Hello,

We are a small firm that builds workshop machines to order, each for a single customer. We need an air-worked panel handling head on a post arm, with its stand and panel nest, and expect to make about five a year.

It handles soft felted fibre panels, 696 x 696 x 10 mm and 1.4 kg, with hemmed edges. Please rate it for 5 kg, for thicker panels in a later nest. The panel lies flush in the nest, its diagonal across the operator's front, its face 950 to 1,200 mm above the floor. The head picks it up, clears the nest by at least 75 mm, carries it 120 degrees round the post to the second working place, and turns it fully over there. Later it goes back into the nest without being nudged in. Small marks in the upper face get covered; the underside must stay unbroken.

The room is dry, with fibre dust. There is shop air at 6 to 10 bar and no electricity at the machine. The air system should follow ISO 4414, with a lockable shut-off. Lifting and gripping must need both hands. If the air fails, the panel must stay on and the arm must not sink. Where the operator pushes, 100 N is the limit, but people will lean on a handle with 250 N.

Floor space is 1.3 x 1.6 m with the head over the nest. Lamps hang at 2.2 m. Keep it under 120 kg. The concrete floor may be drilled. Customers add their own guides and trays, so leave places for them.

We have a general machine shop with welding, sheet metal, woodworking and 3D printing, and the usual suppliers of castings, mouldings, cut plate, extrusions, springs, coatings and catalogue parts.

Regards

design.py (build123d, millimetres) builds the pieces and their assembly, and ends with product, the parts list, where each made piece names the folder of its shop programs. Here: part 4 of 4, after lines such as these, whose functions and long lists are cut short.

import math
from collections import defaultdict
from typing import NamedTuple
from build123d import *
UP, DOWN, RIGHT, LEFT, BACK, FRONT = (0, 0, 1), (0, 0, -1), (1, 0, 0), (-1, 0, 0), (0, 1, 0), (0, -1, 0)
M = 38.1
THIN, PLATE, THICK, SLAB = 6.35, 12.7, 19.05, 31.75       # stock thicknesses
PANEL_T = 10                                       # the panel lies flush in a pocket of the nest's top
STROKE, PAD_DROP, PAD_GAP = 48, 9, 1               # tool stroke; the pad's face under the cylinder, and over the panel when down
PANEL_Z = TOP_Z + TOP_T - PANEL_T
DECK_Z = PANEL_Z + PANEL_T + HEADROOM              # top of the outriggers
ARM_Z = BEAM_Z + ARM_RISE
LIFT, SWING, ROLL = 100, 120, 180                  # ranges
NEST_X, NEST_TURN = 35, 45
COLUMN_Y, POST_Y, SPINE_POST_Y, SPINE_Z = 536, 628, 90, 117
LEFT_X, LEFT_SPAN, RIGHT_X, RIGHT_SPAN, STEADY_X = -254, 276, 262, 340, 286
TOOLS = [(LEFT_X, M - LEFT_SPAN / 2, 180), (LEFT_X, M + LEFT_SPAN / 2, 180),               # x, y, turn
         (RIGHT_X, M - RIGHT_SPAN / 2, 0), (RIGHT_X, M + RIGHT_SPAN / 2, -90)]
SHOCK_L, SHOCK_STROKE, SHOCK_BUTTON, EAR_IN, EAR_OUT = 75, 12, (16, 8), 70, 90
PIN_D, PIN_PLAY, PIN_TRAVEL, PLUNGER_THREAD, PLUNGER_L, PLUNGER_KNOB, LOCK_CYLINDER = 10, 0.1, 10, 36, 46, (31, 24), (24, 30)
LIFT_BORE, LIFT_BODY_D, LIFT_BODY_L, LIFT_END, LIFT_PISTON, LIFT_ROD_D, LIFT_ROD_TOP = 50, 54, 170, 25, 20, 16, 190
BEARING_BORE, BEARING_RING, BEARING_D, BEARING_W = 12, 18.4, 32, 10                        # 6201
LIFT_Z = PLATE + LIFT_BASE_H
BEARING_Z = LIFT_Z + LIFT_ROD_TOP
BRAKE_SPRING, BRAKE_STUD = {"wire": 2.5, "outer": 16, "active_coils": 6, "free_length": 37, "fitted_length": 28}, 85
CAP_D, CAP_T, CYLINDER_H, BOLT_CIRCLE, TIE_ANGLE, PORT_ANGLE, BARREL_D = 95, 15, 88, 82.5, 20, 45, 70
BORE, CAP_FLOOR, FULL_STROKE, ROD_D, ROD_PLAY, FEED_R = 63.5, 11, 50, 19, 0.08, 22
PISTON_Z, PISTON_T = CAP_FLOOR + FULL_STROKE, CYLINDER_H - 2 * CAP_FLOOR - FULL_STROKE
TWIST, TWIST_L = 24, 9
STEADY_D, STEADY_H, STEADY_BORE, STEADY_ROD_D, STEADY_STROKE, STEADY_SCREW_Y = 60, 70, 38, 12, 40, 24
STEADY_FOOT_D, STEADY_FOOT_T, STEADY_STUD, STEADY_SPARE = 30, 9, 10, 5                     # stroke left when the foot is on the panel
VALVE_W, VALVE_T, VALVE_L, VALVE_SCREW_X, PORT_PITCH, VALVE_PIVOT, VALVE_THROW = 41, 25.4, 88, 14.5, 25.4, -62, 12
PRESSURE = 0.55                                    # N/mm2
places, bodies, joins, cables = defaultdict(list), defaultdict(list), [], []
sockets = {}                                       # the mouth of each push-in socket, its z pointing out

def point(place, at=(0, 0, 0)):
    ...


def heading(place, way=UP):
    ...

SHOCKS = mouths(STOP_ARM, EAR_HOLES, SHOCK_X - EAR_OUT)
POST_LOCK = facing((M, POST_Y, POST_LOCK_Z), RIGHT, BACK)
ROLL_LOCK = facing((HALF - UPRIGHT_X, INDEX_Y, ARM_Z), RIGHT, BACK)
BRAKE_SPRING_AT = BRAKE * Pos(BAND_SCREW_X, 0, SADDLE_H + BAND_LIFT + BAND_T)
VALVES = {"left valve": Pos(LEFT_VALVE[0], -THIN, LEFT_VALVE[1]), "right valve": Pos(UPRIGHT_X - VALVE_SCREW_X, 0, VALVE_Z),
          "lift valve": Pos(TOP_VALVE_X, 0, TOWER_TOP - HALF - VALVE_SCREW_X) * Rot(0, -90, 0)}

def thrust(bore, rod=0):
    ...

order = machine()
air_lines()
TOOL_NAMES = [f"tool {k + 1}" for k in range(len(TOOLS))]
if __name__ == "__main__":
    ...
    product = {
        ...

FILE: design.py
        "joints": [
            {"name": "lift", "type": "slide", "on": "stand", "moves": "ram", "at": [0, POST_Y, LIFT_Z + LIFT_BODY_L], "axis": UP, "range": [0, LIFT],
             "after": {"post lock": PIN_TRAVEL}},
            # Swing and roll are moved by hand. The bearing takes the post's weight, and four bushes take its tilt.
            {"name": "swing", "type": "hinge", "on": "ram", "moves": "arm", "at": [0, POST_Y, BEARING_Z + BEARING_W / 2], "axis": UP, "range": [0, SWING],
             "after": {"post lock": PIN_TRAVEL}, "holds_by": ["Post lock pin-1", "Post-1"]},
            {"name": "roll", "type": "hinge", "on": "arm", "moves": "head", "at": [0, -SLAB / 2, ARM_Z], "axis": BACK, "range": [0, ROLL],
             "after": {"lift": LIFT, "swing": SWING, "lock pin": PIN_TRAVEL}, "holds_by": ["Brake lining-1", "Arm-1"]},
            {"name": "lock pin", "type": "slide", "on": "head", "moves": "lock pin", "at": point(ROLL_LOCK), "axis": LEFT, "range": [0, PIN_TRAVEL],
             "holds_by": ["Lock pin-1", "Index plunger-1"]},
            {"name": "post lock", "type": "slide", "on": "stand", "moves": "post lock", "at": point(POST_LOCK, (0, 0, SLAB)), "axis": RIGHT, "range": [0, PIN_TRAVEL]},
            *[{"name": f"shock {k + 1}", "type": "slide", "on": "arm", "moves": f"shock {k + 1}", "at": point(spot), "axis": heading(spot, DOWN),
               "range": [-k * SHOCK_STROKE, (1 - k) * SHOCK_STROKE]} for k, spot in enumerate(SHOCKS)],
            *[{"name": name, "type": "slide", "on": "head", "moves": f"{name} piston", "at": [x, y, DECK_Z + CYLINDER_H / 2], "axis": DOWN,
               "range": [0, STROKE]} for name, (x, y, _) in zip(TOOL_NAMES, TOOLS)],
            *[{"name": f"{name} twist", "type": "hinge", "on": f"{name} piston", "moves": name, "at": [x, y, DECK_Z + PISTON_Z + PISTON_T / 2], "axis": UP,
               "range": [0, TWIST]} for name, (x, y, _) in zip(TOOL_NAMES, TOOLS)],
            {"name": "steady", "type": "slide", "on": "head", "moves": "steady", "at": [STEADY_X, M, DECK_Z], "axis": DOWN, "range": [0, STEADY_STROKE]},
            *[{"name": name, "type": "hinge", "on": "head", "moves": f"{name} lever", "at": point(place, (0, -VALVE_T / 2, VALVE_PIVOT)),
               "axis": heading(place, RIGHT), "range": [-VALVE_THROW, VALVE_THROW], "holds_by": [lever, lever.replace("lever", "fork")]}
              for name, place in VALVES.items() for lever in bodies[f"{name} lever"]],
            {"name": "panel", "type": "slide", "on": "head", "moves": "panel", "at": [NEST_X, M, PANEL_Z], "axis": UP, "loose": True, "range": [0, 2 * PANEL_T]},
        ],
        "followers": [
            *[{"joint": f"{name} twist", "between": [f"Cam pin-{2 * k + 1}", f"Twist cam-{k + 1}"], "pushed": True} for k, name in enumerate(TOOL_NAMES)],
            *[{"joint": f"shock {k}", "between": [f"Shock rod-{k}", f"Strike plate-{k}"], "toward": 1} for k in (1, 2)],
        ],
        "springs": [{"copy": "Brake spring-1", "from": ["head", point(BRAKE_SPRING_AT)],
                     "to": ["head", point(BRAKE_SPRING_AT, (0, 0, BRAKE_SPRING["fitted_length"]))]}],

        "stops": [
            *[{"joint": "lift", "at": at, "between": ["Lift rod-1", "Lift cylinder-1"]} for at in (0, LIFT)],
            *[{"joint": "swing", "at": at, "between": [f"Shock rod-{k + 1}", f"Strike plate-{k + 1}"]} for k, at in enumerate((0, SWING))],
            *[{"joint": "roll", "at": at, "between": ["Plunger block-2", f"Buffer-{k + 1}"]} for k, at in enumerate((0, ROLL))],
            *[{"joint": "lock pin", "at": at, "between": ["Lock pin-1", "Index plunger-1"]} for at in (0, PIN_TRAVEL)],
            *[{"joint": "post lock", "at": at, "between": ["Post lock pin-1", "Post lock-1"]} for at in (0, PIN_TRAVEL)],
            *[{"joint": name, "at": 0, "between": [f"Piston-{k + 1}", f"Tool cylinder-{k + 1}"]} for k, name in enumerate(TOOL_NAMES)],
            *[{"joint": name, "at": STROKE, "between": [f"Bumper-{k + 1}", f"Twist cam-{k + 1}"]} for k, name in enumerate(TOOL_NAMES)],
            *[{"joint": "steady", "at": at, "between": ["Steady rod-1", "Steady cylinder-1"]} for at in (0, STEADY_STROKE)],
        ],
        # Thrust is pressure times piston area, without the seals' friction
        "drives": [
            {"joint": "lift", "by": ["Lift cylinder-1", "Lift rod-1"], "rated": thrust(LIFT_BORE), "peak": thrust(LIFT_BORE), "speed": 100},
            *[{"joint": name, "by": [f"Tool cylinder-{k + 1}", f"Piston-{k + 1}"], "rated": thrust(BORE, ROD_D), "peak": thrust(BORE, ROD_D), "speed": 100}
              for k, name in enumerate(TOOL_NAMES)],
            {"joint": "steady", "by": ["Steady cylinder-1", "Steady rod-1"], "rated": thrust(STEADY_ROD_D), "peak": thrust(STEADY_ROD_D), "speed": 100},
            {"joint": "post lock", "by": ["Post lock-1", "Post lock pin-1"], "rated": thrust(16, PIN_D), "peak": thrust(16, PIN_D), "speed": 100},
        ],
        # Rated for a fibre panel of 5 kg, shared by the four pads; such a one is larger or thicker than that in this nest.
        "tools": [{"on": f"Needle pad-{k + 1}", "at": [x, y, DECK_Z - PAD_DROP], "payload_kg": 1.25} for k, (x, y, _) in enumerate(TOOLS)],
        # The only supply is shop air; there is no electric rail, sensor or board.
        # Hose - dump valve (the lock-out) - filter-regulator, 5.5 bar - 6.35 tube inside post and arm - middle tee - left valve,
        # and the steady's rod side. Every lever springs to its centre, and the left valve feeds the other two: tools and lift move
        # only while both hands hold a lever, letting go of either is the stop, and nothing starts when the air returns.
        # Left valve down, B: the steady's cap side and the right valve. Up, A: top tee - post lock and lift valve.
        # Right valve: B and A - a splitter each - upper and lower ports of all four tools; its closed centre keeps the needles in.
        # Lift valve: B - check valve - lift cylinder; A - the check valve's pilot. Without air the post is locked and the panel stays on.
        "cables": cables,
        "order": order,                            # the four tubes in post and arm are drawn in after welding; the steps leave tubes out
        "show": [
            {"move": {"left valve": VALVE_THROW, "steady": STEADY_STROKE - STEADY_SPARE}, "seconds": 0.4},
            {"move": {"right valve": VALVE_THROW, **dict.fromkeys(TOOL_NAMES, STROKE)}, "seconds": 0.5},
            {"move": {"right valve": 0, "left valve": -VALVE_THROW, "steady": 0, "post lock": PIN_TRAVEL}, "seconds": 0.4},
            {"move": {"lift valve": VALVE_THROW, "lift": LIFT}, "seconds": 1},
            {"move": {"lift valve": 0, "swing": SWING}, "seconds": 2},
            {"move": {"left valve": 0, "post lock": 0, "lock pin": PIN_TRAVEL}, "seconds": 0.2},
            {"move": {"roll": ROLL}, "seconds": 1.2},
            {"move": {"roll": 0}, "seconds": 1.2},
            {"move": {"lock pin": 0, "left valve": -VALVE_THROW, "post lock": PIN_TRAVEL}, "seconds": 0.2},
            {"move": {"swing": 0}, "seconds": 2},
            {"move": {"lift valve": -VALVE_THROW, "lift": 0}, "seconds": 1},
            {"move": {"lift valve": 0, "left valve": VALVE_THROW, "post lock": 0, "steady": STEADY_STROKE - STEADY_SPARE}, "seconds": 0.4},
            {"move": {"right valve": -VALVE_THROW, **dict.fromkeys(TOOL_NAMES, 0)}, "seconds": 0.5},
            {"move": {"right valve": 0, "left valve": 0, "steady": 0}, "seconds": 0.4},
        ],
        "stands": False,
        "mounted": ["Rear foot plate-1", "Front foot plate-1"],    # by eight M10 floor anchors, which are not drawn
        "spec": {
            "grams": 90000,
            "loads": [{"in": "Barrel-1", "bar": 10}, {"on": "Knob-1", "newtons": 250, "way": DOWN}],
            "flows": [{"of": "air", "bar": 10 * PRESSURE, "in": point(sockets[a], (0, 0, -5)), "out": point(sockets[b], (0, 0, -5)), "bore": 2.5}
                      for a, b in (("hose", "inlet"), ("manifold in", "manifold front"), ("manifold in", "manifold rear"))],
        },
    }
